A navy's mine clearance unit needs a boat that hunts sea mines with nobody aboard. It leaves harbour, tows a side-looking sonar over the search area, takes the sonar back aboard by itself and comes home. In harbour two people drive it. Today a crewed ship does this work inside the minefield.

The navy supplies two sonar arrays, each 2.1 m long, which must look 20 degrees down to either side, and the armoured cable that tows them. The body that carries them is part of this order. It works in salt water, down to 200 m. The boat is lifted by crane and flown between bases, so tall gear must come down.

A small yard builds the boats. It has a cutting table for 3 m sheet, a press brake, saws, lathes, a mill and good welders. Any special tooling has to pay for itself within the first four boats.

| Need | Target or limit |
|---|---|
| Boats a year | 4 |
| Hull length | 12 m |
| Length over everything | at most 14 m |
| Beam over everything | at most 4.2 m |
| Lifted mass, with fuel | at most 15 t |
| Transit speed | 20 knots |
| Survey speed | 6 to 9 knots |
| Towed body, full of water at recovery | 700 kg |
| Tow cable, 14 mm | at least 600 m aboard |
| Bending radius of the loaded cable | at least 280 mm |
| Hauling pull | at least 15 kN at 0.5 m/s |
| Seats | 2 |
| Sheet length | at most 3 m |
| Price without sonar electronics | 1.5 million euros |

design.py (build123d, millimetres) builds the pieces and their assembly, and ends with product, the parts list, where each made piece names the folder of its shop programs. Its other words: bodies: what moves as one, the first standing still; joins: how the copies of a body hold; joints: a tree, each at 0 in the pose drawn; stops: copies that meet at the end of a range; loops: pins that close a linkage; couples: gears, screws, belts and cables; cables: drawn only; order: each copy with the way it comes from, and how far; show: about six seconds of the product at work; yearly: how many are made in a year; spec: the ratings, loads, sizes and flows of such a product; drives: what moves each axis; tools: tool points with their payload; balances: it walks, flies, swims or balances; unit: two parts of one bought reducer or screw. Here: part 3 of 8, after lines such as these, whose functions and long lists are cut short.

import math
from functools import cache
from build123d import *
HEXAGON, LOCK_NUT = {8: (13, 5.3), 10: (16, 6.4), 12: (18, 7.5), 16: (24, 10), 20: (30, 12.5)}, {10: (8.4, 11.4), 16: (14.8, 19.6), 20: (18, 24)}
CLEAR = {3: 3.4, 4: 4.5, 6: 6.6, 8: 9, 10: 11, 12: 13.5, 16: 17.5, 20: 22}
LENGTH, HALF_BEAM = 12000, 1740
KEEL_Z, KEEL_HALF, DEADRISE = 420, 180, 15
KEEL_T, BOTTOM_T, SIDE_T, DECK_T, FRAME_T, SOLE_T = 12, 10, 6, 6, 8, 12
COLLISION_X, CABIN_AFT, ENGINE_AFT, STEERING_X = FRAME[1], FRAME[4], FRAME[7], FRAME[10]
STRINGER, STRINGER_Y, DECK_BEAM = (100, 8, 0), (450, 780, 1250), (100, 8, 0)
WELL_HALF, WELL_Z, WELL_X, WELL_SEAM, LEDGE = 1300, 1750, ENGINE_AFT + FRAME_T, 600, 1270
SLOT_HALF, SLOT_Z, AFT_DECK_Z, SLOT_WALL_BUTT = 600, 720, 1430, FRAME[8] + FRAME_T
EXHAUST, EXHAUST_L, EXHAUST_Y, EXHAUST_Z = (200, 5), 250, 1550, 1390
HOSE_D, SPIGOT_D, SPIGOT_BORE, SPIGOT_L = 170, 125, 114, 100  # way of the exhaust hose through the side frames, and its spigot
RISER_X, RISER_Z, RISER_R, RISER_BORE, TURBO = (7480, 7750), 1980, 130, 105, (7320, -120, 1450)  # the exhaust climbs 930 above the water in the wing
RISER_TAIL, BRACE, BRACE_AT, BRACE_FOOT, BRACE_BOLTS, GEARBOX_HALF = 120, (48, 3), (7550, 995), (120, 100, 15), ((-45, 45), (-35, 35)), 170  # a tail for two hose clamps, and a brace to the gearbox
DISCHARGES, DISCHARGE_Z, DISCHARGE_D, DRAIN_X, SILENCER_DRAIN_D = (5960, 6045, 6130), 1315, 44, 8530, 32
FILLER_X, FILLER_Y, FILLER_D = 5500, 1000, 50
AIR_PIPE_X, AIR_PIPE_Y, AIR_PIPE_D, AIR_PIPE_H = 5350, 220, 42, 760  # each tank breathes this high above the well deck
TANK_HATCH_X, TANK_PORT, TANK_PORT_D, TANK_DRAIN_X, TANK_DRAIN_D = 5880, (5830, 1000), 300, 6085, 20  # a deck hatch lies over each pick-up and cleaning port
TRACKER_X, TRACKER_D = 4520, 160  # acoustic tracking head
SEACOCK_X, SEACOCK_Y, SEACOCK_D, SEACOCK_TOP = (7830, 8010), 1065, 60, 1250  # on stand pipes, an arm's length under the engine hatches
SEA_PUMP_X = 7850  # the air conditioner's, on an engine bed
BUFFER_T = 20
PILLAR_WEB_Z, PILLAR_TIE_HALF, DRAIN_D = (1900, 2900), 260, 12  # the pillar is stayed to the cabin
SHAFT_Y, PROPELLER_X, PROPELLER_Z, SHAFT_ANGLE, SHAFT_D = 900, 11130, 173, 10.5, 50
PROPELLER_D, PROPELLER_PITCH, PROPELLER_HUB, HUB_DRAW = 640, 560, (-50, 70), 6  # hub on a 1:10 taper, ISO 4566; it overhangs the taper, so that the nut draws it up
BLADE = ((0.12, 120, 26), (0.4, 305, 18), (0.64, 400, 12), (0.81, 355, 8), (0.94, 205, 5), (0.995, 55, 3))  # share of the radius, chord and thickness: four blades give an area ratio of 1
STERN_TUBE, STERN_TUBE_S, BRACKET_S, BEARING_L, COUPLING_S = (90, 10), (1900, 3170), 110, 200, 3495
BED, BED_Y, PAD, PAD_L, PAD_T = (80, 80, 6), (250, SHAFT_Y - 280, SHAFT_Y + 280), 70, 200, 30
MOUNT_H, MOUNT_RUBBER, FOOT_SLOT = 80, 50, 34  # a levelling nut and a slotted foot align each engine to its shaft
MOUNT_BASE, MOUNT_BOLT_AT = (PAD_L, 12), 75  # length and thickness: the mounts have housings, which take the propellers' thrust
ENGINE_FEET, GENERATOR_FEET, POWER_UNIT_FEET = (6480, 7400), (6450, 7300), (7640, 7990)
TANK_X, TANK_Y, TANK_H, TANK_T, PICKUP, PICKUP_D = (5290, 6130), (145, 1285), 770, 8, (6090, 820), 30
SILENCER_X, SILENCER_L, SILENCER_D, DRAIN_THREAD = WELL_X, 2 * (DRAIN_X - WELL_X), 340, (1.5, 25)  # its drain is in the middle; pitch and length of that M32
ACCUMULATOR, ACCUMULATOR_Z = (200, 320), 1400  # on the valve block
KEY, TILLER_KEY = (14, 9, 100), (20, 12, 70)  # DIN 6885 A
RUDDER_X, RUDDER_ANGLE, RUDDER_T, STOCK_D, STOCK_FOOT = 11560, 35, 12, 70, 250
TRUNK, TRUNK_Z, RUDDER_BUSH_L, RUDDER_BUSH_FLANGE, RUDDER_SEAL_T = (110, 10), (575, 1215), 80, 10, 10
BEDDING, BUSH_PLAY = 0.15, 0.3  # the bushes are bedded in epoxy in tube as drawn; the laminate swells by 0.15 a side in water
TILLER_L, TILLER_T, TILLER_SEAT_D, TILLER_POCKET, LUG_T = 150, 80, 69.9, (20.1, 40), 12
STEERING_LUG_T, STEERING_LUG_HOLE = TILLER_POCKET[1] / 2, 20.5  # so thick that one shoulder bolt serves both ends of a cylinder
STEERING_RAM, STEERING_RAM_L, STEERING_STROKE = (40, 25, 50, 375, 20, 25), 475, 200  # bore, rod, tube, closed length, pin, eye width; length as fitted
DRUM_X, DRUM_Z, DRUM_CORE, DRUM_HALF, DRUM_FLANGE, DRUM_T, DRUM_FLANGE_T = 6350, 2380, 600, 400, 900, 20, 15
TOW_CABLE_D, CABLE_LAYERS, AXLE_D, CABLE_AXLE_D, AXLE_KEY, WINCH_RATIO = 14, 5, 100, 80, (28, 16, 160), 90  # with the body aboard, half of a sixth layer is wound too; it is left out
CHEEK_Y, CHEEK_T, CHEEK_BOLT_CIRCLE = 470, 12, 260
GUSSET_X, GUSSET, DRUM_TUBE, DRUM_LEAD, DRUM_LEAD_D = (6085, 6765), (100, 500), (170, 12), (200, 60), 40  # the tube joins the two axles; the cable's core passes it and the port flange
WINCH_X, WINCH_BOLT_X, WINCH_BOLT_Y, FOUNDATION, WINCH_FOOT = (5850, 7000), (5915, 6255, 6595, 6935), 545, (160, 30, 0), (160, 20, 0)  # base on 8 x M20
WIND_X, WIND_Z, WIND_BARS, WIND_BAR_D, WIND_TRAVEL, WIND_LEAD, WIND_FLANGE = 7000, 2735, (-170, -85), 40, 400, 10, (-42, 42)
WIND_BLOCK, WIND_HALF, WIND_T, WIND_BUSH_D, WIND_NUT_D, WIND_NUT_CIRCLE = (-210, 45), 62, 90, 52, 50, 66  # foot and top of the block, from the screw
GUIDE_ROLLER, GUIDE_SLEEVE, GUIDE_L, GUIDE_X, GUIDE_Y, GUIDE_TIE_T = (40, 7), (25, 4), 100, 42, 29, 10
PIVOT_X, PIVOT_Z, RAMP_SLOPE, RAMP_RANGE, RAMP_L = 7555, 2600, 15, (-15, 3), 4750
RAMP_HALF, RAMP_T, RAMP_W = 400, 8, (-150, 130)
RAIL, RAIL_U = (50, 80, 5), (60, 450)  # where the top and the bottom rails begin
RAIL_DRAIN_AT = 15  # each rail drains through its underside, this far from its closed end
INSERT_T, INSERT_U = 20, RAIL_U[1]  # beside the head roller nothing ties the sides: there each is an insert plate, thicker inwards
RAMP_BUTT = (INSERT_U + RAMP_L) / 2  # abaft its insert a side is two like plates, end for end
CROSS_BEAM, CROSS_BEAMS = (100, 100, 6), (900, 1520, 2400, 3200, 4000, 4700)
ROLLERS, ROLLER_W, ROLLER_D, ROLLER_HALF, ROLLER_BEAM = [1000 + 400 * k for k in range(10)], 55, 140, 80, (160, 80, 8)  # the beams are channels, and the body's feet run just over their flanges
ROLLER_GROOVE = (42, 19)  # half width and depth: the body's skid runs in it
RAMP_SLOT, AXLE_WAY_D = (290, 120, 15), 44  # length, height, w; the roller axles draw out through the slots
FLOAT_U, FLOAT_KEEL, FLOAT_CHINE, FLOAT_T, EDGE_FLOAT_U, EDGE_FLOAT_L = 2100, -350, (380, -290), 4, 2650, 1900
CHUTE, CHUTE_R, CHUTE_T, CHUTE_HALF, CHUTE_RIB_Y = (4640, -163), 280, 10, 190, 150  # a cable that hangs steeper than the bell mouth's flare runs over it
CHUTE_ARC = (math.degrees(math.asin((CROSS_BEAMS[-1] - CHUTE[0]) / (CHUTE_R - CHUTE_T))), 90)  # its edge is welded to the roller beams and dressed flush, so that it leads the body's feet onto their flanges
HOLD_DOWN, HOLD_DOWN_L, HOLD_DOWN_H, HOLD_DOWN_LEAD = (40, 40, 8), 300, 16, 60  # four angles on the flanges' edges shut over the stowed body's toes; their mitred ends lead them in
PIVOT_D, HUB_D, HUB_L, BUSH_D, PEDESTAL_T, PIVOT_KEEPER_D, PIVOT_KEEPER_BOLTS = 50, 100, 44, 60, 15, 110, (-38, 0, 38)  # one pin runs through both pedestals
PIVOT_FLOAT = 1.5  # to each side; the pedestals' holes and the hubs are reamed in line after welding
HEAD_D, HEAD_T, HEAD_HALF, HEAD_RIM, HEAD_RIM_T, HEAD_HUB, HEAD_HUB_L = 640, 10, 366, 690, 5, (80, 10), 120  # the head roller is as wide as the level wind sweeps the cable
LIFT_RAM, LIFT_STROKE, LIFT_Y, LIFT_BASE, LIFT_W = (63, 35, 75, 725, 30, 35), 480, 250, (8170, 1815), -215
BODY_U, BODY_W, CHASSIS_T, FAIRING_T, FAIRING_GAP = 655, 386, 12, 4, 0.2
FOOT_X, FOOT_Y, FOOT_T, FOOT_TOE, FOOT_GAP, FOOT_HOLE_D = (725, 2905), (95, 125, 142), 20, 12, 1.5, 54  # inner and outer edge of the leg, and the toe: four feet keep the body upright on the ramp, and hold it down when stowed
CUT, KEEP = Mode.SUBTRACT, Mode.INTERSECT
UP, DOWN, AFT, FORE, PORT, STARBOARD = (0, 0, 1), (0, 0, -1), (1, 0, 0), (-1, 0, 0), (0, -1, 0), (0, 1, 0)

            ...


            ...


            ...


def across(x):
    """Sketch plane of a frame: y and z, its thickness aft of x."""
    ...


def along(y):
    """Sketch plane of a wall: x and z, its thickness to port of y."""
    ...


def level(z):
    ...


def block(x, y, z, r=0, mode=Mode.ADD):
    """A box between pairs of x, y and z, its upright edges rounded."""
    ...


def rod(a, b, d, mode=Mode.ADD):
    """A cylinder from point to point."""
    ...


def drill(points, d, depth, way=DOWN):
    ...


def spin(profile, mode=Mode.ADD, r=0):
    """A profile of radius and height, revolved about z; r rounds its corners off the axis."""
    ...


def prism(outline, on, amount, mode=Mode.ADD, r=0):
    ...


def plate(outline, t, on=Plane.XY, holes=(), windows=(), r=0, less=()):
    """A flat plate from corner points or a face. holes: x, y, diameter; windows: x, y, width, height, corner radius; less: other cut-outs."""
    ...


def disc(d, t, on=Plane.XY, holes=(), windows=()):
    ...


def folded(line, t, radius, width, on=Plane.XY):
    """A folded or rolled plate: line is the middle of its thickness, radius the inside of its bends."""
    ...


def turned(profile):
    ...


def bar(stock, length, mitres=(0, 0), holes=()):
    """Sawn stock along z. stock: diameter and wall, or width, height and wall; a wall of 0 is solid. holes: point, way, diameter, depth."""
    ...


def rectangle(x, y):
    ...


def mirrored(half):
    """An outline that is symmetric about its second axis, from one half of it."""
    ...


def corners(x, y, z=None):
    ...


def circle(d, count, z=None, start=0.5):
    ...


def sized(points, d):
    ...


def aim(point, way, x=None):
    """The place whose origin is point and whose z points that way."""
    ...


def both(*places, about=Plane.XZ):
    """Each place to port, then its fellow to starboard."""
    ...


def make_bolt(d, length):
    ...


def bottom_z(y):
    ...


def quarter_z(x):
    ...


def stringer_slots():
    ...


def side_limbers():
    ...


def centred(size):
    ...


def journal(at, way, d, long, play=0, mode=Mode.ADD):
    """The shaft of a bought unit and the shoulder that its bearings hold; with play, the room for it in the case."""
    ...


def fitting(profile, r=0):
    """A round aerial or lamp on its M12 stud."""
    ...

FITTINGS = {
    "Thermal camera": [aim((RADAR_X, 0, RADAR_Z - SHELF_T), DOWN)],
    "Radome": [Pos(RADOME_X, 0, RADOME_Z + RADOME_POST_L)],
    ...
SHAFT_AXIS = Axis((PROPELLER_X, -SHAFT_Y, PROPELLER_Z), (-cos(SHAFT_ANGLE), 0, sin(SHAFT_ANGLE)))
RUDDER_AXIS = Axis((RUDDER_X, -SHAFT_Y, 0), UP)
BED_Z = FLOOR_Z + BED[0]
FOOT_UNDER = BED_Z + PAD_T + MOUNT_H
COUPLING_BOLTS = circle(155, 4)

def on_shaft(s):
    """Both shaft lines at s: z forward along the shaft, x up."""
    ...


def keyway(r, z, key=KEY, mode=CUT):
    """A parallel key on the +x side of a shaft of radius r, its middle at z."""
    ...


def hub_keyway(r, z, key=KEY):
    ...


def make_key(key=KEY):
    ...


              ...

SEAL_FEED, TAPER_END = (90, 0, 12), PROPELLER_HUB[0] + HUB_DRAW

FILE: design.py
TAPER = [taper(s) for s in PROPELLER_HUB]
SHAFT_KEYS = [Location((taper(14)[0], 0, 14), (0, math.degrees(math.atan(1 / 20)), 0)), Pos(SHAFT_D / 2, 0, COUPLING_S - 70)]  # the propeller's key lies along the taper


def make_propeller_shaft():
    with BuildPart() as shaft:
        spin([(0, -90), (15, -90), (15, TAPER_END), taper(TAPER_END), TAPER[1], (SHAFT_D / 2, COUPLING_S), (0, COUPLING_S)])
        with Locations(*SHAFT_KEYS):
            add(make_key(), mode=CUT)
    return shaft.part


def propeller(hand):
    with BuildPart() as screw:
        spin([(0, TAPER[0][1]), (40, TAPER[0][1]), (50, TAPER[1][1]), (0, TAPER[1][1])])
        with BuildPart(mode=Mode.PRIVATE) as blade:
            for share, chord, thick in BLADE:  # flat sections
                r = share * PROPELLER_D / 2
                with BuildSketch(across(r)):
                    with BuildLine(mode=Mode.PRIVATE) as section:
                        for bulge in (0.8, -0.2):  # back and face
                            ThreePointArc((-chord / 2, 0), (0, bulge * thick), (chord / 2, 0))
                    with Locations(Location((hand * 10 * share ** 2, 10), hand * math.degrees(math.atan(PROPELLER_PITCH / (math.tau * r))))):
                        add(Face(section.wire()))
            loft()
        with PolarLocations(0, 4):
            add(blade.part)
        spin([(0, TAPER[0][1]), *TAPER, (0, TAPER[1][1])], CUT)
        with Locations(SHAFT_KEYS[0]):
            Box(0.8 * KEY[1] + 0.4, KEY[0], 2 * KEY[2], mode=CUT)
    return screw.part


def make_port_propeller(): return propeller(-1)
def make_starboard_propeller(): return propeller(1)


def make_propeller_nut():
    with BuildPart() as nut:
        spin([(15, 0), (38, 0), (38, -25), (15, -75), (0, -75), (0, -45), (15, -45)])
        for side in (-1, 1):
            block((-40, 40), (side * 30, side * 40), (-75, -6), mode=CUT)
    return nut.part


def make_shaft_coupling():
    with BuildPart() as coupling:
        spin([(SHAFT_D / 2, -130), (55, -130), (55, -25), (95, -25), (95, 0), (SHAFT_D / 2, 0)])
        hub_keyway(SHAFT_D / 2, (-130, 0))
        drill([(*p, 0) for p in COUPLING_BOLTS], CLEAR[12], 25)
    return coupling.part


def make_gearbox_output():
    with BuildPart() as flange:
        rod((0, 0, 0), (0, 0, 25), 190)
        journal((0, 0, 25), UP, 70, 200)
        drill([(*p, 0) for p in COUPLING_BOLTS], 12, 25, UP)
    return flange.part


def feet(xs, half, z, slot=CLEAR[20]):
    """The two cross bearers of a machine, drilled or slotted for M20."""
    for x in xs:
        block((x - 45, x + 45), (-half - 35, half + 35), (z, z + 20), 15)
    for x, y in corners(xs, (-half, half)):
        block((x - CLEAR[20] / 2, x + CLEAR[20] / 2), (y - slot / 2, y + slot / 2), (z, z + 20), 10.9, CUT) if slot > CLEAR[20] else drill([(x, y, z)], slot, 20, UP)


BRACE_TAP = 36


def brace_bolts(y): return [(BRACE_AT[0] + a, y, BRACE_AT[1] + b) for a, b in corners(*BRACE_BOLTS)]


def make_engine():
    """Six-cylinder diesel with its down-angle gearbox, SAE 3 housing and 11.5 in flywheel between them."""
    output = Pos(0, SHAFT_Y, 0) * on_shaft(COUPLING_S + 25)[0]
    with BuildPart() as engine:
        block((6330, 7180), (-170, 170), (790, 1380), 40)  # sump and block
        block((6350, 7150), (-130, 130), (1380, 1560), 50)  # head and rocker cover
        rod((7180, 0, 1050), (7330, 0, 1050), 450)  # flywheel housing
        prism([(7330, 700), (7620, 700), (7645, 860), (7600, 1200), (7330, 1200)], along(GEARBOX_HALF), 2 * GEARBOX_HALF, r=30)  # gearbox
        for side in (-1, 1):
            drill(brace_bolts(side * GEARBOX_HALF), 12, BRACE_TAP, (0, -side, 0))
        rod((6260, 0, 1050), (6330, 0, 1050), 240)  # damper and belt drive
        rod((6570, -205, 1390), (7200, -205, 1390), 170)  # heat exchanger
        rod((6570, 200, 1400), (7150, 200, 1400), 150)  # charge air cooler
        rod((7140, *TURBO[1:]), TURBO, 240)  # turbocharger
        rod(TURBO, Vector(TURBO) + (25, 0, 0), RISER_BORE)
        rod((7140, 120, 1450), (7300, 120, 1450), 220)  # air filter
        rod((6750, 215, 1130), (7050, 215, 1130), 120)  # starter
        rod((6570, -225, 1160), (6760, -225, 1160), 150)  # alternator
        feet(ENGINE_FEET, BED_Y[2] - SHAFT_Y, FOOT_UNDER, FOOT_SLOT)
        journal(output.position, SHAFT_AXIS.direction, 70, 200, 0.05, CUT)
    return engine.part


def exhaust_riser(side):
    """Its jacket takes the engine's sea water at the turbocharger, and lets it into the gas abaft the crest. A brace carries it on the gearbox, so that it moves with the engine."""
    x, y, z = Vector(TURBO) + (0, side * SHAFT_Y, 0)
    wing, face, (long, high, t) = side * EXHAUST_Y, side * (SHAFT_Y + GEARBOX_HALF), BRACE_FOOT
    foot, elbow = (BRACE_AT[0], face, BRACE_AT[1] - t), (RISER_X[0], wing - side * RISER_R * (1 - sin(45)), z + RISER_R * (1 - cos(45)))
    with BuildLine() as centre:
        FilletPolyline((x, y, z), (RISER_X[0], y, z), (RISER_X[0], wing, z), (RISER_X[0], wing, RISER_Z), (RISER_X[1], wing, RISER_Z), (RISER_X[1], wing, RISER_END_Z), radius=RISER_R)
    with BuildPart() as riser:
        rod(foot, elbow, BRACE[0])
        rod(foot, elbow, BRACE[0] - 2 * BRACE[1], CUT)
        split(bisect_by=Plane(foot, z_dir=(0, side, 0)))
        block((foot[0] - long / 2, foot[0] + long / 2), (face, face + side * t), (BRACE_AT[1] - high / 2, BRACE_AT[1] + high / 2))
        drill(brace_bolts(face), CLEAR[12], t, (0, side, 0))
        for d, mode in ((SPIGOT_D, Mode.ADD), (RISER_BORE, CUT)):
            with BuildSketch(Plane((x, y, z), z_dir=AFT)):
                Circle(d / 2)
            sweep(path=centre.wire(), mode=mode)
    return riser.part


RISER_END_Z = RISER_Z - RISER_R - RISER_TAIL
BRACE_SCREWS = both(*[aim(p, PORT, AFT) for p in brace_bolts(-SHAFT_Y - GEARBOX_HALF - BRACE_FOOT[2])])


def make_port_exhaust_riser(): return exhaust_riser(-1)
def make_starboard_exhaust_riser(): return exhaust_riser(1)


def make_generator():
    with BuildPart() as generator:
        block((GENERATOR_FEET[0] - 120, GENERATOR_FEET[1] + 180), (-205, 205), (FOOT_UNDER, FOOT_UNDER + 150), 30)
        block((GENERATOR_FEET[0] + 70, GENERATOR_FEET[1] - 70), (-290, 290), (FOOT_UNDER + 150, 1620), 40)
        rod((GENERATOR_FEET[1] - 70, 0, 1300), (GENERATOR_FEET[1] + 180, 0, 1300), 400)
        feet(GENERATOR_FEET, BED_Y[0], FOOT_UNDER)
    return generator.part


def make_power_unit():
    x0, x1 = POWER_UNIT_FEET
    with BuildPart() as unit:
        block((x0 - 45, x1 + 45), (-200, 200), (BED_Z + PAD_T, 1250), 30)  # oil tank
        rod((x0 + 90, 0, 1250), (x0 + 90, 0, 1600), 230)  # motor
        rod((x0, 150, 1250), (x0, 150, 1450), 90)  # standby steering pump
        block((x1 - 110, x1 + 20), (-170, 170), (1250, ACCUMULATOR_Z))  # valve block
        r, high = ACCUMULATOR[0] / 2, ACCUMULATOR[1]
        with Locations((x1 - 40, 0, ACCUMULATOR_Z)):  # in the float mode the accumulator bears nine tenths of the ramp's weight on the rams, and the float the rest
            add(turned([(0, 0), (30, 0), (30, 30), (r - 25, 50), (r, 95), (r, high - 75), (r - 25, high - 30), (15, high - 15), (15, high), (0, high)]))
        feet(POWER_UNIT_FEET, BED_Y[0], BED_Z + PAD_T)
    return unit.part


def mount_stud(z):
    """The stud that rises from z, and its levelling nut with a collar."""
    rod((0, 0, z), (0, 0, MOUNT_H + 60), 20)
    with BuildSketch(level(MOUNT_H - 4), mode=Mode.PRIVATE) as nut:
        RegularPolygon(HEXAGON[20][0] / 2, 6, major_radius=False)
    extrude(nut.sketch, -14)
    rod((0, 0, MOUNT_H - 4), (0, 0, MOUNT_H), 56)


@cache
def make_engine_mount():
    """The rubber lies captive in a cast housing, and takes the thrust in compression."""
    long, t = MOUNT_BASE
    with BuildPart() as mount:
        block((-long / 2, long / 2), (-PAD / 2, PAD / 2), (0, t), 20)
        prism(mirrored([(54, t), (46, MOUNT_RUBBER + 6)]), along(PAD / 2), PAD)
        drill([(s * MOUNT_BOLT_AT, 0, t) for s in (-1, 1)], CLEAR[16], t)
        mount_stud(MOUNT_RUBBER)
    return mount.part


STAND_PIPES = [(Axis((x, -SEACOCK_Y, 0), UP), SEACOCK_D) for x in SEACOCK_X]
SEACOCKS = both(*[Pos(x, -SEACOCK_Y, SEACOCK_TOP) for x in SEACOCK_X])  # the engines', then the generator's and the air conditioner's
STAND_PIPE_L = SEACOCK_TOP - round(bottom_z(SEACOCK_Y)) + 25


def make_sea_strainer(): return turned([(25, -STAND_PIPE_L), (SEACOCK_D / 2, -STAND_PIPE_L), (SEACOCK_D / 2, -320), (42, -320), (42, -210), (75, -200), (75, -20), (82, -20), (82, 0), (0, 0), (0, -320), (25, -320)])
def make_tracking_head(): return turned([(0, -90), (50, -80), (TRACKER_D / 2, -40), (TRACKER_D / 2, 0), (125, 0), (125, 15), (90, 15), (90, 330), (0, 330)])
def make_bilge_pump(): return fitting([(65, 0), (65, 50), (50, 60), (50, 160), (30, 170)])
def make_sea_pump(): return fitting([(65, 0), (65, 70), (50, 80), (50, 220), (40, 230)])


SEA_PUMP = Pos(SEA_PUMP_X, BED_Y[1], BED_Z)
SILENCER_SOCKET = Vector(DISCHARGE_Z - EXHAUST_Z, HALF_BEAM - EXHAUST_Y - 2, SILENCER_L / 2)


def make_silencer():
    """The skin fitting screws into its drain socket; the starboard one is turned end for end."""
    r, pipe, bore = SILENCER_D / 2, SPIGOT_D / 2, SPIGOT_BORE / 2
    drum = lambda wall, neck: [(0, -90), (neck, -90), (neck, wall), (r - 20, wall), (r - wall, 20), (r - wall, SILENCER_L - 20), (r - 20, SILENCER_L - wall), (neck, SILENCER_L - wall), (neck, SILENCER_L + 90), (0, SILENCER_L + 90)]
    with BuildPart() as silencer:
        spin(drum(0, pipe))
        for d, mode in ((50, Mode.ADD), (SILENCER_DRAIN_D, CUT)):
            rod(SILENCER_SOCKET, SILENCER_SOCKET - (0, r / 2, 0), d, mode)
        spin(drum(6, bore), CUT)
    return silencer.part


TANK_WIDE, TANK_LONG = TANK_Y[1] - TANK_Y[0], TANK_X[1] - TANK_X[0]
TANKS = both(Pos(sum(TANK_X) / 2, -sum(TANK_Y) / 2, BED_Z))
TANK_HOLES = [(*PICKUP, PICKUP_D), (FILLER_X, FILLER_Y, FILLER_D), (*TANK_PORT, TANK_PORT_D), (AIR_PIPE_X, AIR_PIPE_Y, AIR_PIPE_D)]


def make_tank_shell():
    x, z = (TANK_LONG - TANK_T) / 2, TANK_T / 2
    with BuildPart() as shell:
        add(folded([(-x, TANK_H), (-x, z), (x, z), (x, TANK_H)], TANK_T, 2 * TANK_T, TANK_WIDE, along(TANK_WIDE / 2)))
        drill([(TANK_DRAIN_X - sum(TANK_X) / 2, 0, 0)], TANK_DRAIN_D, TANK_T, UP)  # under the baffle's open corner, where it drains both halves
    return shell.part

def make_tank_end(): return plate(rectangle((-TANK_LONG / 2, TANK_LONG / 2), (0, TANK_H)), TANK_T, along(TANK_T / 2))
def make_tank_baffle(): return plate(mirrored([(TANK_LONG / 2 - 60, TANK_T), (TANK_LONG / 2 - TANK_T, 60), (TANK_LONG / 2 - TANK_T, TANK_H - 30)]), TANK_T, along(TANK_T / 2), [(0, TANK_H / 2, 300)])
def make_tank_top(): return plate(centred((TANK_LONG, TANK_WIDE)), TANK_T, level(TANK_H), [(x - sum(TANK_X) / 2, sum(TANK_Y) / 2 - y, d) for x, y, d in TANK_HOLES])
def make_fuel_pickup(): return turned([(4, 25 - TANK_H), (6, 25 - TANK_H), (6, -TANK_T), (PICKUP_D / 2, -TANK_T), (PICKUP_D / 2, 0), (30, 0), (30, 50), (0, 50), (0, 20), (4, 20)])
def make_fuel_filler(): return turned([(20, BED_Z + TANK_H - WELL_Z - DECK_T), (FILLER_D / 2, BED_Z + TANK_H - WELL_Z - DECK_T), (FILLER_D / 2, 0), (45, 0), (45, 8), (36, 8), (36, 25), (0, 25), (0, 10), (20, 10)])


def make_air_pipe():
    """The tank breathes through the gauze under its head, where a float shuts out a sea."""
    r, foot = AIR_PIPE_D / 2, BED_Z + TANK_H - WELL_Z - DECK_T
    with BuildPart() as pipe:
        spin([(r - 4, foot), (r, foot), (r, AIR_PIPE_H), (40, AIR_PIPE_H), (40, AIR_PIPE_H + 80), (0, AIR_PIPE_H + 90), (0, AIR_PIPE_H + 75), (36, AIR_PIPE_H + 70), (36, AIR_PIPE_H + 4), (r - 4, AIR_PIPE_H + 4)])
        drill(circle(58, 8, AIR_PIPE_H), 12, 4, UP)
    return pipe.part


def make_tank_port():
    r = TANK_PORT_D / 2
    with BuildPart() as port:
        spin([(r - 10, -TANK_T), (r, -TANK_T), (r, 0), (r + 30, 0), (r + 30, 24), (0, 24), (0, 16), (r - 10, 16)])
        for p in circle(TANK_PORT_D + 30, 12):
            rod((*p, 24), (*p, 29), 14)  # the lid's screws
    return port.part


def make_tank_drain():
    with BuildPart() as drain:
        spin([(0, TANK_T), (TANK_DRAIN_D / 2, TANK_T), (TANK_DRAIN_D / 2, 0), (18, 0), (18, -60), (0, -60)])
        rod((0, 0, -42), (100, 0, -42), 28)
        block((50, 90), (-19, 19), (-61, -23), 4)  # the valve
        drill([(0, 0, TANK_T)], 12, TANK_T + 48)
        drill([(0, 0, -42)], 12, 60, AFT)
    return drain.part


ENGINE_MOUNTS = [Pos(x, s * y, BED_Z + PAD_T) for xs, ys in ((ENGINE_FEET, BED_Y[1:]), (GENERATOR_FEET, BED_Y[:1])) for x in xs for y in ys for s in (-1, 1)]
MOUNT_BOLTS = [at * Pos(s * MOUNT_BOLT_AT, 0, MOUNT_BASE[1]) for at in ENGINE_MOUNTS for s in (-1, 1)]
POWER_UNIT_PADS = [Pos(x, s * BED_Y[0], BED_Z + PAD_T) for x in POWER_UNIT_FEET for s in (-1, 1)]
MOUNT_NUTS = [at * Pos(0, 0, MOUNT_H + 20) for at in ENGINE_MOUNTS]
POWER_UNIT_BOLTS = [at * Pos(0, 0, 20) for at in POWER_UNIT_PADS]
COUPLING_SCREWS = [at * aim((*p, -25), DOWN) for p in COUPLING_BOLTS for at in on_shaft(COUPLING_S)]
BILGE_PUMPS = (4800, 7780, 8600, 8850)  # each is reached from a hatch
FITTINGS["Bilge pump"] = [Pos(x, 0, KEEL_Z) for x in BILGE_PUMPS]
TANK_TOP = BED_Z + TANK_H + TANK_T

# ---- Rudders and steering
RUDDERS = both(Pos(RUDDER_AXIS.position))
RUDDER_HEADS = [at * Rot(0, 0, a) for at, a in zip(RUDDERS, (0, 180))]  # each tiller points outboard
TRUNK_INSIDE = SHAFT_Y - TRUNK[0] / 2
TILLER_Z = TRUNK_Z[1] + RUDDER_BUSH_FLANGE
STOCK_L = TILLER_Z + TILLER_T - STOCK_FOOT
STEERING_Z = TILLER_Z + TILLER_T + STEERING_RAM[5] / 2 + 0.5
STEERING_PIN = Vector(RUDDER_X, -SHAFT_Y - TILLER_L, STEERING_Z)
STEERING_BASE = STEERING_PIN - Vector(STEERING_RAM_L, 0, 0)
STEERING_RAMS = both(aim(STEERING_BASE, STARBOARD, AFT))
LUG_GAP = STEERING_RAM[5] / 2 + 0.5
BUSH_R, BUSH_BORE_R = TRUNK[0] / 2 - TRUNK[1] - BEDDING, STOCK_D / 2 + BUSH_PLAY
RUDDER_BUSH = [(BUSH_BORE_R, -RUDDER_BUSH_L), (BUSH_R - 1, -RUDDER_BUSH_L), (BUSH_R, 1 - RUDDER_BUSH_L), (BUSH_R, 0), (TRUNK[0] / 2, 0), (TRUNK[0] / 2, RUDDER_BUSH_FLANGE), (BUSH_BORE_R + 1, RUDDER_BUSH_FLANGE), (BUSH_BORE_R, RUDDER_BUSH_FLANGE - 1)]


def make_rudder_trunk(): return bar(TRUNK, TRUNK_Z[1] - TRUNK_Z[0])
def make_trunk_knee(): return plate([(RUDDER_X + TRUNK[0] / 2, 850), (LENGTH, 700), (LENGTH, 1150), (RUDDER_X + TRUNK[0] / 2, 1150)], FRAME_T, along(FRAME_T / 2 - SHAFT_Y))
def make_trunk_web(): return plate([(-TRUNK_INSIDE, bottom_z(TRUNK_INSIDE)), (-SLOT_HALF, bottom_z(SLOT_HALF)), (-SLOT_HALF, 1150), (-TRUNK_INSIDE, 1150)], FRAME_T, across(RUDDER_X - FRAME_T / 2), side_limbers()[:1], stringer_slots())
def make_rudder_bush(): return turned(RUDDER_BUSH)


def make_rudder_seal():
    lip, case = STOCK_D / 2, TRUNK[0] / 2 - TRUNK[1]
    return turned([(case, 0), (case, RUDDER_SEAL_T), (lip + 2, RUDDER_SEAL_T), (lip, 3), (lip + 1, 1), (lip + 3, 1), (lip + 4, 7), (case - 2, 7), (case - 2, 0)])


def make_steering_post():
    """It backs the frame where the steering cylinder pushes on it."""
    x, y = (STEERING_X - DECK_BEAM[0], STEERING_X), STEERING_BASE.Y
    return plate([*[(a, bottom_z(y - FRAME_T / 2)) for a in x], *[(a, quarter_z(a)) for a in x[::-1]]], FRAME_T, along(y + FRAME_T / 2))


def make_steering_lug(): return plate([(STEERING_X + FRAME_T - STEERING_BASE.X, -90), (10, -30), (28, -12), (28, 12), (10, 30), (STEERING_X + FRAME_T - STEERING_BASE.X, 90)], STEERING_LUG_T, holes=[(0, 0, STEERING_LUG_HOLE)])


def make_rudder_blade():
    top, r = TRUNK_Z[0] - RUDDER_BUSH_FLANGE - 1.5, STOCK_D / 2
    return plate([(-60, 0), (170, 0), (250, top - 30), (60, top), (r, top), (r, STOCK_FOOT), (-r, STOCK_FOOT), (-r, top), (-100, top - 10)], RUDDER_T, along(RUDDER_T / 2))


def make_rudder_stock():
    with BuildPart() as stock:
        add(bar((STOCK_D, 0), STOCK_L, holes=[((0, 0, STOCK_L), DOWN, 10, 30)]))
        spin(rectangle((TILLER_SEAT_D / 2, STOCK_D), (STOCK_L - TILLER_T, STOCK_L)), CUT)
        keyway(STOCK_D / 2, STOCK_L - TILLER_T / 2, TILLER_KEY)
    return stock.part


def make_tiller():
    with BuildPart() as tiller:
        with BuildSketch():
            Circle(60)
            with Locations((0, -TILLER_L / 2)):
                SlotCenterToCenter(TILLER_L, 64, rotation=90)
        extrude(amount=TILLER_T)
        fillet([e for e in tiller.edges().filter_by(Axis.Z) if -60 < e.center().Y < -40], 50)
        drill([(0, 0, TILLER_T)], STOCK_D, TILLER_T)
        drill([(0, -TILLER_L, TILLER_T)], 16, TILLER_T)
        drill([(0, -TILLER_L, TILLER_T)], *TILLER_POCKET)  # the bolt's shoulder is sunk, so that its thread takes no bending
        hub_keyway(STOCK_D / 2, (0, TILLER_T), TILLER_KEY)
    return tiller.part


def ram_eye(ram, x, way):
    pin, wide = ram[4:]
    rod((x, -wide / 2, 0), (x, wide / 2, 0), 2 * pin)
    block((x, x + way * (1.5 * pin + 8 if way > 0 else pin + 6)), (-wide / 2, wide / 2), (-0.8 * pin, 0.8 * pin))
    rod((x, -wide, 0), (x, wide, 0), pin + 0.2, CUT)


def ram_ends(ram): return 1.5 * ram[4] + 6, ram[3] - ram[4] - 16
def ram_ports(ram): return ram_ends(ram)[0] + ram[0] / 2, ram_ends(ram)[1] - ram[0]


def ram_barrel(ram):
    bore, stem, tube, closed, pin, _ = ram
    neck, front = ram_ends(ram)
    with BuildPart() as barrel:
        rod((neck, 0, 0), (front, 0, 0), tube)
        for x in ram_ports(ram):
            rod((x, 0, 0), (x, 0, tube / 2 + 10), 0.4 * bore)  # oil ports
        rod((neck + 0.45 * bore, 0, 0), (front - bore, 0, 0), bore, CUT)
        rod((front - bore, 0, 0), (front, 0, 0), stem + 0.1, CUT)
        ram_eye(ram, 0, 1)
    return barrel.part


def ram_rod(ram):
    bore, stem, _, closed, pin, _ = ram
    tail = ram_ends(ram)[0] + 0.45 * bore
    with BuildPart() as part:
        rod((tail, 0, 0), (tail + 0.8 * bore, 0, 0), bore - 0.1)
        rod((tail, 0, 0), (closed - pin - 2, 0, 0), stem)
        ram_eye(ram, closed, -1)
    return part.part


def make_steering_barrel(): return ram_barrel(STEERING_RAM)
def make_steering_rod(): return ram_rod(STEERING_RAM)


KEEPER_D, KEEPER_T = 90, 5


@cache
def make_keeper():
    return disc(KEEPER_D, KEEPER_T, holes=[(0, 0, CLEAR[10])])


def pin_profile(d, grip):
    """A headed pin, tapped M10 for its keeper; the head lies on z = 0."""
    return [(0, 8), (d / 2 + 7, 8), (d / 2 + 8, 7), (d / 2 + 8, 0), (d / 2, 0), (d / 2, 1 - grip), (d / 2 - 1, -grip), (5, -grip), (5, 26 - grip), (0, 26 - grip)]


def keeper_place(pin, grip): return pin * aim((0, 0, -grip), DOWN)
def keeper_bolts(keepers): return [at * Pos(0, 0, KEEPER_T) for at in keepers]


STOCK_KEEPERS = [at * Pos(0, 0, TILLER_Z + TILLER_T) for at in RUDDERS]
TILLER_BOLTS = both(Pos(STEERING_PIN + (0, 0, LUG_GAP)))
BASE_BOLTS, BASE_NUTS = both(Pos(STEERING_BASE + (0, 0, LUG_GAP + STEERING_LUG_T))), both(aim(STEERING_BASE - (0, 0, LUG_GAP + STEERING_LUG_T), DOWN, AFT))


@cache
def make_pin_bolt(grip):
    """20 mm shoulder bolt, M16: it is drawn against its shoulder and leaves the eye free."""
    with BuildPart() as bolt:
        add(make_bolt(20, grip))
        rod((0, 0, -grip), (0, 0, -grip - SHOULDER_THREAD), 16)
    return bolt.part


TILLER_GRIP, SHOULDER_THREAD = 2 * LUG_GAP + TILLER_POCKET[1], 24


# ---- Tow winch and level wind
DRUM = aim((DRUM_X, 0, DRUM_Z), STARBOARD, UP)  # z to starboard
WIND = aim((WIND_X, 0, WIND_Z), STARBOARD, UP)
CHEEK_OUT, DRUM_OUT = CHEEK_Y + CHEEK_T, DRUM_HALF + DRUM_FLANGE_T
ANCHOR_R = DRUM_CORE / 2 + 20  # the cable's inner end goes out through the port flange here
FOUNDATION_Z = WELL_Z + DECK_T
WINCH_FOOT_Z = FOUNDATION_Z + FOUNDATION[1]
WINCH_L = WINCH_X[1] - WINCH_X[0]
WINCH_BAR_Y = CHEEK_Y + 40
CHEEK_BOLTS = circle(CHEEK_BOLT_CIRCLE, 8)
MOTOR_BOLTS = circle(235, 4)
REDUCER_L, MOTOR_L, BEARING_UNIT_L = 380, 300, 90
WIND_STOP_L = CHEEK_Y - WIND_TRAVEL - WIND_T / 2


def outboard(place, side, y):
    """A place on an athwartships axis, y from the centre line, its z pointing outboard."""
    return place * aim((0, 0, side * y), (0, 0, side), AFT)


def winch_bar(stock, d):
    return bar(stock, WINCH_L, holes=[((WINCH_BOLT_Y - WINCH_BAR_Y, stock[1] / 2, x - WINCH_X[0]), PORT, d, stock[1]) for x in WINCH_BOLT_X])


def winch_bars(stock, z):
    return both(aim((WINCH_X[1], -WINCH_BAR_Y, z + stock[1] / 2), FORE, PORT), about=level(WINCH_L / 2))


def make_winch_foundation(): return winch_bar(FOUNDATION, 20)
def make_winch_foot(): return winch_bar(WINCH_FOOT, CLEAR[20])


def make_winch_cheek():
    foot = WINCH_FOOT_Z + WINCH_FOOT[1]
    outline = [(WINCH_X[0] + 20, foot), (WINCH_X[1] - 20, foot), (WIND_X + 80, WIND_Z - 220), (WIND_X + 80, WIND_Z + 75), (WIND_X - 90, WIND_Z + 75), (DRUM_X + 200, DRUM_Z + 200), (DRUM_X - 170, DRUM_Z + 200)]
    holes = [(DRUM_X, DRUM_Z, 130), *[(DRUM_X + a, DRUM_Z + b, CLEAR[16]) for a, b in CHEEK_BOLTS], (WIND_X, WIND_Z, 40), *[(WIND_X, WIND_Z + z, CLEAR[16]) for z in WIND_BARS],
             *[(WIND_X + a, WIND_Z + b, CLEAR[8]) for a, b in corners(WIND_FLANGE, WIND_FLANGE)]]
    return plate(outline, CHEEK_T, along(-CHEEK_Y), holes)


def make_winch_gusset(): return plate([(0, 0), (-GUSSET[0], 0), (-GUSSET[0], 20), (-20, GUSSET[1]), (0, GUSSET[1])], CHEEK_T, across(-CHEEK_T / 2))


def half_shell(d, t, half):
    """Half of a drum, rolled."""
    with BuildPart() as shell:
        with BuildSketch():
            Circle(d / 2)
            Circle(d / 2 - t, mode=CUT)
            split(bisect_by=Plane.XZ, keep=Keep.BOTTOM)
        extrude(amount=half, both=True)
    return shell.part


def make_cable_clamp():
    with BuildPart() as clamp:
        block((70, 150), (ANCHOR_R - 25, ANCHOR_R + 25), (0, 42), 5)
        drill([(70, ANCHOR_R, 25)], TOW_CABLE_D, 80, AFT)
    return clamp.part


def make_drum_core(): return half_shell(DRUM_CORE, DRUM_T, DRUM_HALF)
def make_drum_flange(): return disc(DRUM_FLANGE, DRUM_FLANGE_T, holes=[(0, 0, AXLE_D + 0.2), (DRUM_LEAD[0], 0, DRUM_LEAD_D)], windows=[(20, ANCHOR_R, 80, 30, 14)])
def make_drum_tube(): return bar(DRUM_TUBE, 2 * DRUM_HALF, holes=[((DRUM_TUBE[0] / 2, 0, DRUM_LEAD[1]), FORE, DRUM_LEAD_D, 2 * DRUM_TUBE[1])])
def make_tow_cable(): return turned(rectangle((DRUM_CORE / 2, DRUM_CORE / 2 + CABLE_LAYERS * TOW_CABLE_D), (-DRUM_HALF, DRUM_HALF)))


def axle_profile(d, long, bore):
    shoulder = CHEEK_OUT - DRUM_OUT
    return [(bore / 2, -DRUM_FLANGE_T), (AXLE_D / 2, -DRUM_FLANGE_T), (AXLE_D / 2, 0), (70, 0), (70, 25), (d / 2 + 10, 35), (d / 2 + 10, shoulder),
            (d / 2, shoulder), (d / 2, shoulder + long - 1), (d / 2 - 1, shoulder + long), (bore / 2, shoulder + long)]


DRIVE_AXLE, CABLE_AXLE, AXLE_KEY_AT = axle_profile(AXLE_D, 180, 0), axle_profile(CABLE_AXLE_D, BEARING_UNIT_L, 25), CHEEK_OUT - DRUM_OUT + 90


def make_cable_axle(): return turned(CABLE_AXLE)


def make_drive_axle():
    with BuildPart() as axle:
        spin(DRIVE_AXLE)
        keyway(AXLE_D / 2, AXLE_KEY_AT, AXLE_KEY)
    return axle.part


def ring(bore, d, long, play=0):
    """The turning ring of a bought bearing or hollow output; with play, its room in the housing."""
    r, a, b = d / 2 + play, 0.3 * long - play, 0.7 * long + play
    return [(bore / 2, 0), (r, 0), (r, a), (r + 0.15 * d, a), (r + 0.15 * d, b), (r, b), (r, long + play), (bore / 2, long + play)]


def make_drum_bearing_housing():
    with BuildPart() as housing:
        spin([(0, 0), (155, 0), (155, 32), (105, 40), (105, BEARING_UNIT_L), (0, BEARING_UNIT_L)])
        spin(ring(0, 100, BEARING_UNIT_L, 0.05), CUT)
        drill([(*p, 0) for p in CHEEK_BOLTS], 16, 32, UP)
        drill(circle(170, 4, BEARING_UNIT_L), 8, 25)
    return housing.part


def make_drum_bearing_ring(): return turned(ring(CABLE_AXLE_D, 100, BEARING_UNIT_L))


def make_slip_ring_stator():
    with BuildPart() as stator:
        spin([(0, 0), (100, 0), (100, 10), (70, 10), (70, 260), (0, 260)])
        spin(ring(0, 60, 200, 0.05), CUT)
        drill(circle(170, 4, 10), CLEAR[8], 10)
    return stator.part


def make_slip_ring_rotor():
    with BuildPart() as rotor:
        spin(ring(0, 60, 200))
        rod((0, 0, -40), (0, 0, 0), 25)
        drill([(0, 0, -40)], 16, 60, UP)
    return rotor.part


def sun_profile(play=0):
    return [(0, 211), (30 + play, 211), (30 + play, 285 - play), (40 + play, 285 - play), (40 + play, 305 + play), (30 + play, 305 + play), (30 + play, REDUCER_L), (0, REDUCER_L)]


def make_reducer_housing():
    with BuildPart() as housing:
        spin([(0, 0), (165, 0), (165, 35), (150, 35), (150, 240), (120, 250), (120, 340), (135, 340), (135, REDUCER_L), (0, REDUCER_L)])
        spin(ring(0, 150, 270, 0.05), CUT)
        spin(sun_profile(0.05), CUT)
        drill([(*p, 0) for p in CHEEK_BOLTS], 16, 32, UP)
        drill([(*p, REDUCER_L) for p in MOTOR_BOLTS], 12, 35)
    return housing.part


def make_reducer_output():
    with BuildPart() as output:
        spin(ring(0, 150, 270))
        drill([(0, 0, 0)], AXLE_D, 185, UP)
        drill([(0, 0, 270)], 61, 60)
        hub_keyway(AXLE_D / 2, (0, 185), AXLE_KEY)
    return output.part


def make_reducer_input():
    with BuildPart() as sun:
        spin(sun_profile())
        drill([(0, 0, REDUCER_L)], 38, 65)
    return sun.part


def make_winch_motor_stator():
    with BuildPart() as stator:
        spin([(0, 0), (135, 0), (135, 15), (0, 15)])
        block((-105, 105), (-105, 105), (15, MOTOR_L), 100)
        block((100, 150), (-50, 50), (150, 260), 10)  # terminal box
        rod((0, 0, 30), (0, 0, MOTOR_L - 30), 141, CUT)
        rod((0, 0, 0), (0, 0, MOTOR_L), 38.1, CUT)
        drill([(*p, 15) for p in MOTOR_BOLTS], CLEAR[12], 15)
    return stator.part


def make_winch_motor_rotor(): return turned([(0, -60), (19, -60), (19, 30.1), (70, 30.1), (70, MOTOR_L - 30.1), (19, MOTOR_L - 30.1), (19, MOTOR_L + 60), (0, MOTOR_L + 60)])
def make_winch_brake(): return turned([(19.05, 0), (100, 0), (100, 70), (45, 70), (45, 110), (0, 110), (0, 61), (19.05, 61)])
def make_wind_bar(): return bar((WIND_BAR_D, 0), 2 * CHEEK_Y, holes=[((0, 0, 0), UP, 16, 36), ((0, 0, 2 * CHEEK_Y), DOWN, 16, 36)])
def make_wind_stop(): return turned(rectangle((WIND_BAR_D / 2, 30), (0, WIND_STOP_L)))
def make_wind_screw(): return turned([(0, -CHEEK_OUT - 50), (12.5, -CHEEK_OUT - 50), (12.5, -CHEEK_OUT), (16, -CHEEK_OUT), (16, CHEEK_OUT), (12.5, CHEEK_OUT), (12.5, CHEEK_OUT + 50), (0, CHEEK_OUT + 50)])


WIND_NUT_BOLTS = circle(WIND_NUT_CIRCLE, 4)


def make_wind_block():
    with BuildPart() as part:
        block(WIND_BLOCK, (-WIND_HALF, WIND_HALF), (-WIND_T / 2, WIND_T / 2), 6)
        drill([(z, 0, WIND_T / 2) for z in WIND_BARS], WIND_BUSH_D, WIND_T)
        drill([(z, WIND_HALF, 0) for z in WIND_BARS], 10, WIND_HALF, PORT)
        drill([(0, 0, WIND_T / 2)], WIND_NUT_D, WIND_T)
        drill([(*p, WIND_T / 2) for p in WIND_NUT_BOLTS], 8, 20)
        drill([(WIND_BLOCK[1], GUIDE_X, s * GUIDE_Y) for s in (-1, 1)], 16, 28, FORE)
    return part.part


def make_wind_bush():
    """A screw's tip stands in its locating hole."""
    with BuildPart() as bush:
        spin(rectangle((WIND_BAR_D / 2 + 0.13, WIND_BUSH_D / 2 - 0.02), (-WIND_T / 2, WIND_T / 2)))
        drill([(0, 0, 0)], 10.2, WIND_BUSH_D, STARBOARD)
    return bush.part


def make_guide_roller(): return bar(GUIDE_ROLLER, GUIDE_L - 1)


def make_guide_sleeve(): return bar(GUIDE_SLEEVE, GUIDE_L)
def make_guide_tie(): return plate(centred((40, WIND_T + 8)), GUIDE_TIE_T, holes=[(0, s * GUIDE_Y, CLEAR[16]) for s in (-1, 1)], r=15)


def make_wind_nut():
    with BuildPart() as nut:
        spin([(16.05, -WIND_T), (WIND_NUT_D / 2 - 0.02, -WIND_T), (WIND_NUT_D / 2 - 0.02, 0), (42, 0), (42, 14), (16.05, 14)])
        drill([(*p, 14) for p in WIND_NUT_BOLTS], CLEAR[8], 14)
    return nut.part


def wind_flange():
    block((-55, 55), (-55, 55), (0, 50), 12)
    spin(ring(0, 40, 50, 0.05), CUT)
    drill(corners(WIND_FLANGE, WIND_FLANGE, 0), 8, 25, UP)


def make_wind_bearing_housing():
    with BuildPart() as housing:
        wind_flange()
    return housing.part


def make_wind_motor():
    with BuildPart() as motor:
        rod((0, 0, 50), (0, 0, 120), 100)
        block((-50, 50), (-50, 50), (120, 320), 15)
        wind_flange()
    return motor.part


def make_wind_ring(): return turned(ring(25, 40, 50))


WINCH_BOLTS = [Pos(x, s * WINCH_BOLT_Y, WINCH_FOOT_Z + WINCH_FOOT[1]) for x in WINCH_BOLT_X for s in (-1, 1)]
CHEEK_SCREWS = [outboard(DRUM, s, CHEEK_Y) * aim((*p, 0), DOWN) for p in CHEEK_BOLTS for s in (-1, 1)]
WIND_SCREWS = [outboard(WIND, s, CHEEK_Y) * aim((*p, 0), DOWN) for p in corners(WIND_FLANGE, WIND_FLANGE) for s in (-1, 1)]
WIND_BAR_BOLTS = [outboard(WIND * Pos(z, 0, 0), s, CHEEK_OUT) for z in WIND_BARS for s in (-1, 1)]
WIND_NUT_SCREWS = [WIND * Pos(*p, WIND_T / 2 + 14) for p in WIND_NUT_BOLTS]
BUSH_SCREWS = [WIND * aim((z, WIND_HALF, 0), STARBOARD) for z in WIND_BARS]
GUIDES = [WIND * aim((WIND_BLOCK[1], GUIDE_X, s * GUIDE_Y), AFT) for s in (-1, 1)]
PORT_FLANGE = outboard(DRUM, -1, DRUM_OUT)
REDUCER, DRUM_BEARING = outboard(DRUM, 1, CHEEK_OUT), outboard(DRUM, -1, CHEEK_OUT)
WINCH_MOTOR, SLIP_RING = REDUCER * Pos(0, 0, REDUCER_L), DRUM_BEARING * Pos(0, 0, BEARING_UNIT_L)
MOTOR_SCREWS = [WINCH_MOTOR * Pos(*p, 15) for p in MOTOR_BOLTS]
SLIP_RING_SCREWS = [SLIP_RING * Pos(p) for p in circle(170, 4, 10)]

# ---- Ramp
RAMP = Location((PIVOT_X, 0, PIVOT_Z), (0, RAMP_SLOPE, 0))
DOWN_RAMP, OFF_RAMP = (cos(RAMP_SLOPE), 0, -sin(RAMP_SLOPE)), (sin(RAMP_SLOPE), 0, cos(RAMP_SLOPE))
HUB_Y, BUSH_HALF, LIFT_GAP = RAMP_HALF - RAMP_T / 2, HUB_L / 2 + 2, LIFT_RAM[5] / 2 + 0.5
PEDESTAL_Y = HUB_Y + BUSH_HALF + PIVOT_FLOAT
PEDESTAL_OUT, LIFT_GRIP = PEDESTAL_Y + PEDESTAL_T, 2 * (LIFT_GAP + LUG_T)
BEAM_TOP = RAMP_W[0] + CROSS_BEAM[0]
RAIL_Y = RAMP_HALF + RAIL[1] / 2
ROLLER_BEAM_L, BUNK_W, BUNK_Y = CROSS_BEAMS[-1] - CROSS_BEAMS[0], BEAM_TOP + ROLLER_BEAM[0], ROLLER_HALF + ROLLER_BEAM[1]  # top and outer edge of a roller beam's flange
LIFT_EYE, LIFT_FOOT = (RAMP * Pos(CROSS_BEAMS[1], -LIFT_Y, LIFT_W)).position, Vector(LIFT_BASE[0], -LIFT_Y, LIFT_BASE[1])
LIFT_WAY, LIFT_L = (LIFT_EYE - LIFT_FOOT).normalized(), (LIFT_EYE - LIFT_FOOT).length
LIFT_RAMS = both(Plane(LIFT_FOOT, LIFT_WAY, LIFT_WAY.cross(Vector(STARBOARD))).location)
HUB = [(BUSH_D / 2, 1 - HUB_L / 2), (BUSH_D / 2 + 1, -HUB_L / 2), (HUB_D / 2 - 1, -HUB_L / 2), (HUB_D / 2, 1 - HUB_L / 2), (HUB_D / 2, HUB_L / 2 - 1), (HUB_D / 2 - 1, HUB_L / 2), (BUSH_D / 2 + 1, HUB_L / 2), (BUSH_D / 2, HUB_L / 2 - 1)]
PIVOT_PIN_R, PIVOT_BORE_R, THRUST_T = PIVOT_D / 2 - 0.05, PIVOT_D / 2 + 0.1, HUB_Y - BUSH_HALF - 0.5 - HEAD_HALF
PIVOT_BUSH = [(PIVOT_BORE_R, -BUSH_HALF), (BUSH_D / 2 - 1, -BUSH_HALF), (BUSH_D / 2 + 0.04, 2 - BUSH_HALF), (BUSH_D / 2 + 0.04, BUSH_HALF), (PIVOT_BORE_R + 1, BUSH_HALF), (PIVOT_BORE_R, BUSH_HALF - 1)]  # shut in by roller and pedestal
HEAD_BUSH = [(PIVOT_BORE_R, -HEAD_HUB_L), (BUSH_D / 2 - 1.2, -HEAD_HUB_L), (BUSH_D / 2 - 0.2, 1 - HEAD_HUB_L), (BUSH_D / 2 - 0.2, 0), (HEAD_HUB[0] / 2, 0), (HEAD_HUB[0] / 2, THRUST_T), (PIVOT_BORE_R + 1, THRUST_T), (PIVOT_BORE_R, THRUST_T - 1)]  # it floats; its flange is faced to suit the ramp
ROLLER_RIM = ROLLER_D / 2 + ROLLER_GROOVE[1]
ROLLER_SIDE = [(ROLLER_D / 2, ROLLER_GROOVE[0]), (ROLLER_RIM, sum(ROLLER_GROOVE)), (ROLLER_RIM, ROLLER_HALF - 3), (ROLLER_RIM - 2, ROLLER_HALF - 1), (10.25, ROLLER_HALF - 1)]
ROLLER = [(r, -z) for r, z in ROLLER_SIDE[::-1]] + ROLLER_SIDE
PIVOT_PIN_L = 2 * PEDESTAL_OUT
LIFT_PIN = pin_profile(LIFT_RAM[4], LIFT_GRIP)
AXLE_GRIP = 2 * (ROLLER_HALF + ROLLER_BEAM[2])


PIVOT = aim((PIVOT_X, 0, PIVOT_Z), STARBOARD, UP)


def at_pivot(*ys):
    return [outboard(PIVOT, s, y) for y in ys for s in (-1, 1)]


def down_ramp(u, y, w):
    """The place of a bar that lies along the ramp: its x is square to the ramp."""
    return RAMP * aim((u, y, w), AFT, UP)


def make_pivot_pedestal():
    foot = FOUNDATION_Z - PIVOT_Z
    return plate(mirrored([(380, foot), (380, foot + 20), (240, foot + 170), (75, 30), (30, 75)]), PEDESTAL_T, along(PEDESTAL_T / 2), [(0, 0, PIVOT_D), *[(0, z, 10) for z in PIVOT_KEEPER_BOLTS if z]])


def make_pedestal_web(): return plate(rectangle((-PEDESTAL_Y, PEDESTAL_Y), (FOUNDATION_Z, PIVOT_Z - 400)), FRAME_T, across(PIVOT_X - 150))
def make_pedestal_knee(): return plate([(-PEDESTAL_OUT, FOUNDATION_Z), (-PEDESTAL_OUT, PIVOT_Z - 90), (-PEDESTAL_OUT - 25, PIVOT_Z - 90), (5 - WELL_SEAM, FOUNDATION_Z)], LUG_T, across(PIVOT_X - LUG_T / 2))
def make_pivot_keeper(): return disc(PIVOT_KEEPER_D, KEEPER_T, holes=[(x, 0, CLEAR[10]) for x in PIVOT_KEEPER_BOLTS])
def make_hub(): return turned(HUB)
def make_pivot_bush(): return turned(PIVOT_BUSH)
def make_pivot_pin(): return bar((2 * PIVOT_PIN_R, 0), PIVOT_PIN_L, holes=[((0, 0, 0), UP, 10, 26), ((0, 0, PIVOT_PIN_L), DOWN, 10, 26)])
def make_lift_pin(): return turned(LIFT_PIN)
def make_roller(): return turned(ROLLER)
def make_head_shell(): return half_shell(HEAD_D, HEAD_T, HEAD_HALF)
def make_head_disc(): return disc(HEAD_D - 2 * HEAD_T - 0.1, FRAME_T, holes=[(0, 0, HEAD_HUB[0] + 0.1), *sized(circle(380, 6), 140), *sized(circle(560, 6, start=0), 30)])
def make_head_rim(): return disc(HEAD_RIM, HEAD_RIM_T, holes=[(0, 0, HEAD_D - 4 * HEAD_T)])
def make_head_hub(): return bar(HEAD_HUB, HEAD_HUB_L)
def make_head_bush(): return turned(HEAD_BUSH)


HUB_SEAT, END_FOR_END = HUB_D + 0.1, Location((2 * RAMP_BUTT, -2 * HUB_Y, 0), (0, 0, 180))


def ramp_side(outline, t, holes, slots=()):
    return plate(outline, t, along(t - RAMP_HALF), holes, [(u, RAMP_SLOT[2], *RAMP_SLOT[:2], 40) for u in slots])


def ramp_rail(start):
    return bar(RAIL, RAMP_L - start, holes=[((-RAIL[0] / 2, 0, RAMP_L - start - RAIL_DRAIN_AT), AFT, DRAIN_D, RAIL[2])])


def make_ramp_side_1(seat=HUB_SEAT): return ramp_side([(-95, -45), (-45, -95), (INSERT_U, RAMP_W[0]), (INSERT_U, RAMP_W[1]), (0, RAMP_W[1]), (-95, 45)], INSERT_T, [(0, 0, seat)])
def make_ramp_side_2(): return ramp_side(rectangle((RAMP_BUTT, RAMP_L), RAMP_W), RAMP_T, [(ROLLERS[-1], ROLLER_W, AXLE_WAY_D)], [u for u in ROLLERS[:-1] if u >= RAMP_BUTT])
def make_top_rail(): return ramp_rail(RAIL_U[0])
def make_bottom_rail(): return ramp_rail(RAIL_U[1])
def make_cross_beam(): return bar(CROSS_BEAM, 2 * (RAMP_HALF - RAMP_T))
def make_float_top(): return plate(rectangle((FLOAT_U, RAMP_L), (-RAMP_HALF, RAMP_HALF)), FLOAT_T, level(RAMP_W[0] - FLOAT_T))


def make_roller_beam():
    high, wide, t = ROLLER_BEAM
    with BuildPart() as beam:
        prism(mirrored([(high / 2, 0), (high / 2, wide), (high / 2 - t, wide), (high / 2 - t, t)]), Plane.XY, ROLLER_BEAM_L)
        drill([(ROLLER_W - BEAM_TOP - high / 2, t, u - CROSS_BEAMS[0]) for u in ROLLERS], 20.5, t, PORT)
    return beam.part


def make_hold_down_lip():
    high, wide, t = HOLD_DOWN
    cut = high * tan(HOLD_DOWN_LEAD)
    with BuildPart() as lip:
        prism([(0, 0), (high, 0), (high, t), (t, t), (t, wide), (0, wide)], Plane.XY, HOLD_DOWN_L)
        prism([(0, 0), (high, cut), (high, HOLD_DOWN_L - cut), (0, HOLD_DOWN_L)], along(wide), wide, KEEP)
    return lip.part


HOLD_DOWN_LIPS = both(*[RAMP * aim((BODY_U + x - HOLD_DOWN_L / 2, -BUNK_Y - HOLD_DOWN[2], BUNK_W + HOLD_DOWN_H + HOLD_DOWN[2]), AFT, DOWN) for x in FOOT_X], about=level(HOLD_DOWN_L / 2))


def make_float_keel():
    (half, chine), top = FLOAT_CHINE, RAMP_W[0] - FLOAT_T
    return folded([(-half, top), (-half, chine), (0, FLOAT_KEEL + FLOAT_T / 2), (half, chine), (half, top)], FLOAT_T, 2 * FLOAT_T, RAMP_L - FLOAT_U, across(FLOAT_U))


def make_float_end(): return plate(mirrored([(30, FLOAT_KEEL - 10), (RAMP_HALF - RAMP_T, FLOAT_CHINE[1] - 10), (RAMP_HALF - RAMP_T, RAMP_W[0])]), FLOAT_T, across(FLOAT_U - FLOAT_T))


RAMP_END = [(60, FLOAT_KEEL - 10), (RAMP_HALF - 10, FLOAT_CHINE[1] - 12), (RAMP_HALF + RAIL[1], RAMP_W[0] - 20), (RAMP_HALF + RAIL[1], RAMP_W[1]), (RAMP_HALF - 100, RAMP_W[1]), (CHUTE_HALF + 5, 95)]  # half of it, as far as the notch for the chute
EDGE_FLOAT = [(0, -100), (120, -100), (150, -70), (150, 70), (120, 100), (0, 100)]


def make_ramp_end(): return plate(mirrored([*RAMP_END, (RAMP_END[-1][0], 65)]), RAMP_T, across(RAMP_L))
def make_ramp_nose(): return plate(mirrored([*RAMP_END, (RAMP_END[-1][0], CHUTE[1] - 20)]), BUFFER_T, across(RAMP_L + RAMP_T), r=15)

def make_cable_chute():
    with BuildPart() as chute:
        with BuildSketch(along(CHUTE_HALF)):
            Circle(CHUTE_R)
            Circle(CHUTE_R - CHUTE_T, mode=CUT)
            Polygon((0, 0), *[(2 * CHUTE_R * sin(a), 2 * CHUTE_R * cos(a)) for a in CHUTE_ARC[::-1]], align=None, mode=KEEP)
        extrude(amount=2 * CHUTE_HALF)
    return chute.part


def make_chute_rib():
    with BuildSketch() as outline:
        Circle(CHUTE_R - CHUTE_T)
        Polygon(*rectangle((RAMP_L + RAMP_T - CHUTE[0], CHUTE_R), (0, CHUTE_R)), align=None, mode=KEEP)
    return plate(outline.sketch, CHUTE_T, along(CHUTE_T / 2))


CHUTE_PLACE = RAMP * Pos(CHUTE[0], 0, CHUTE[1])
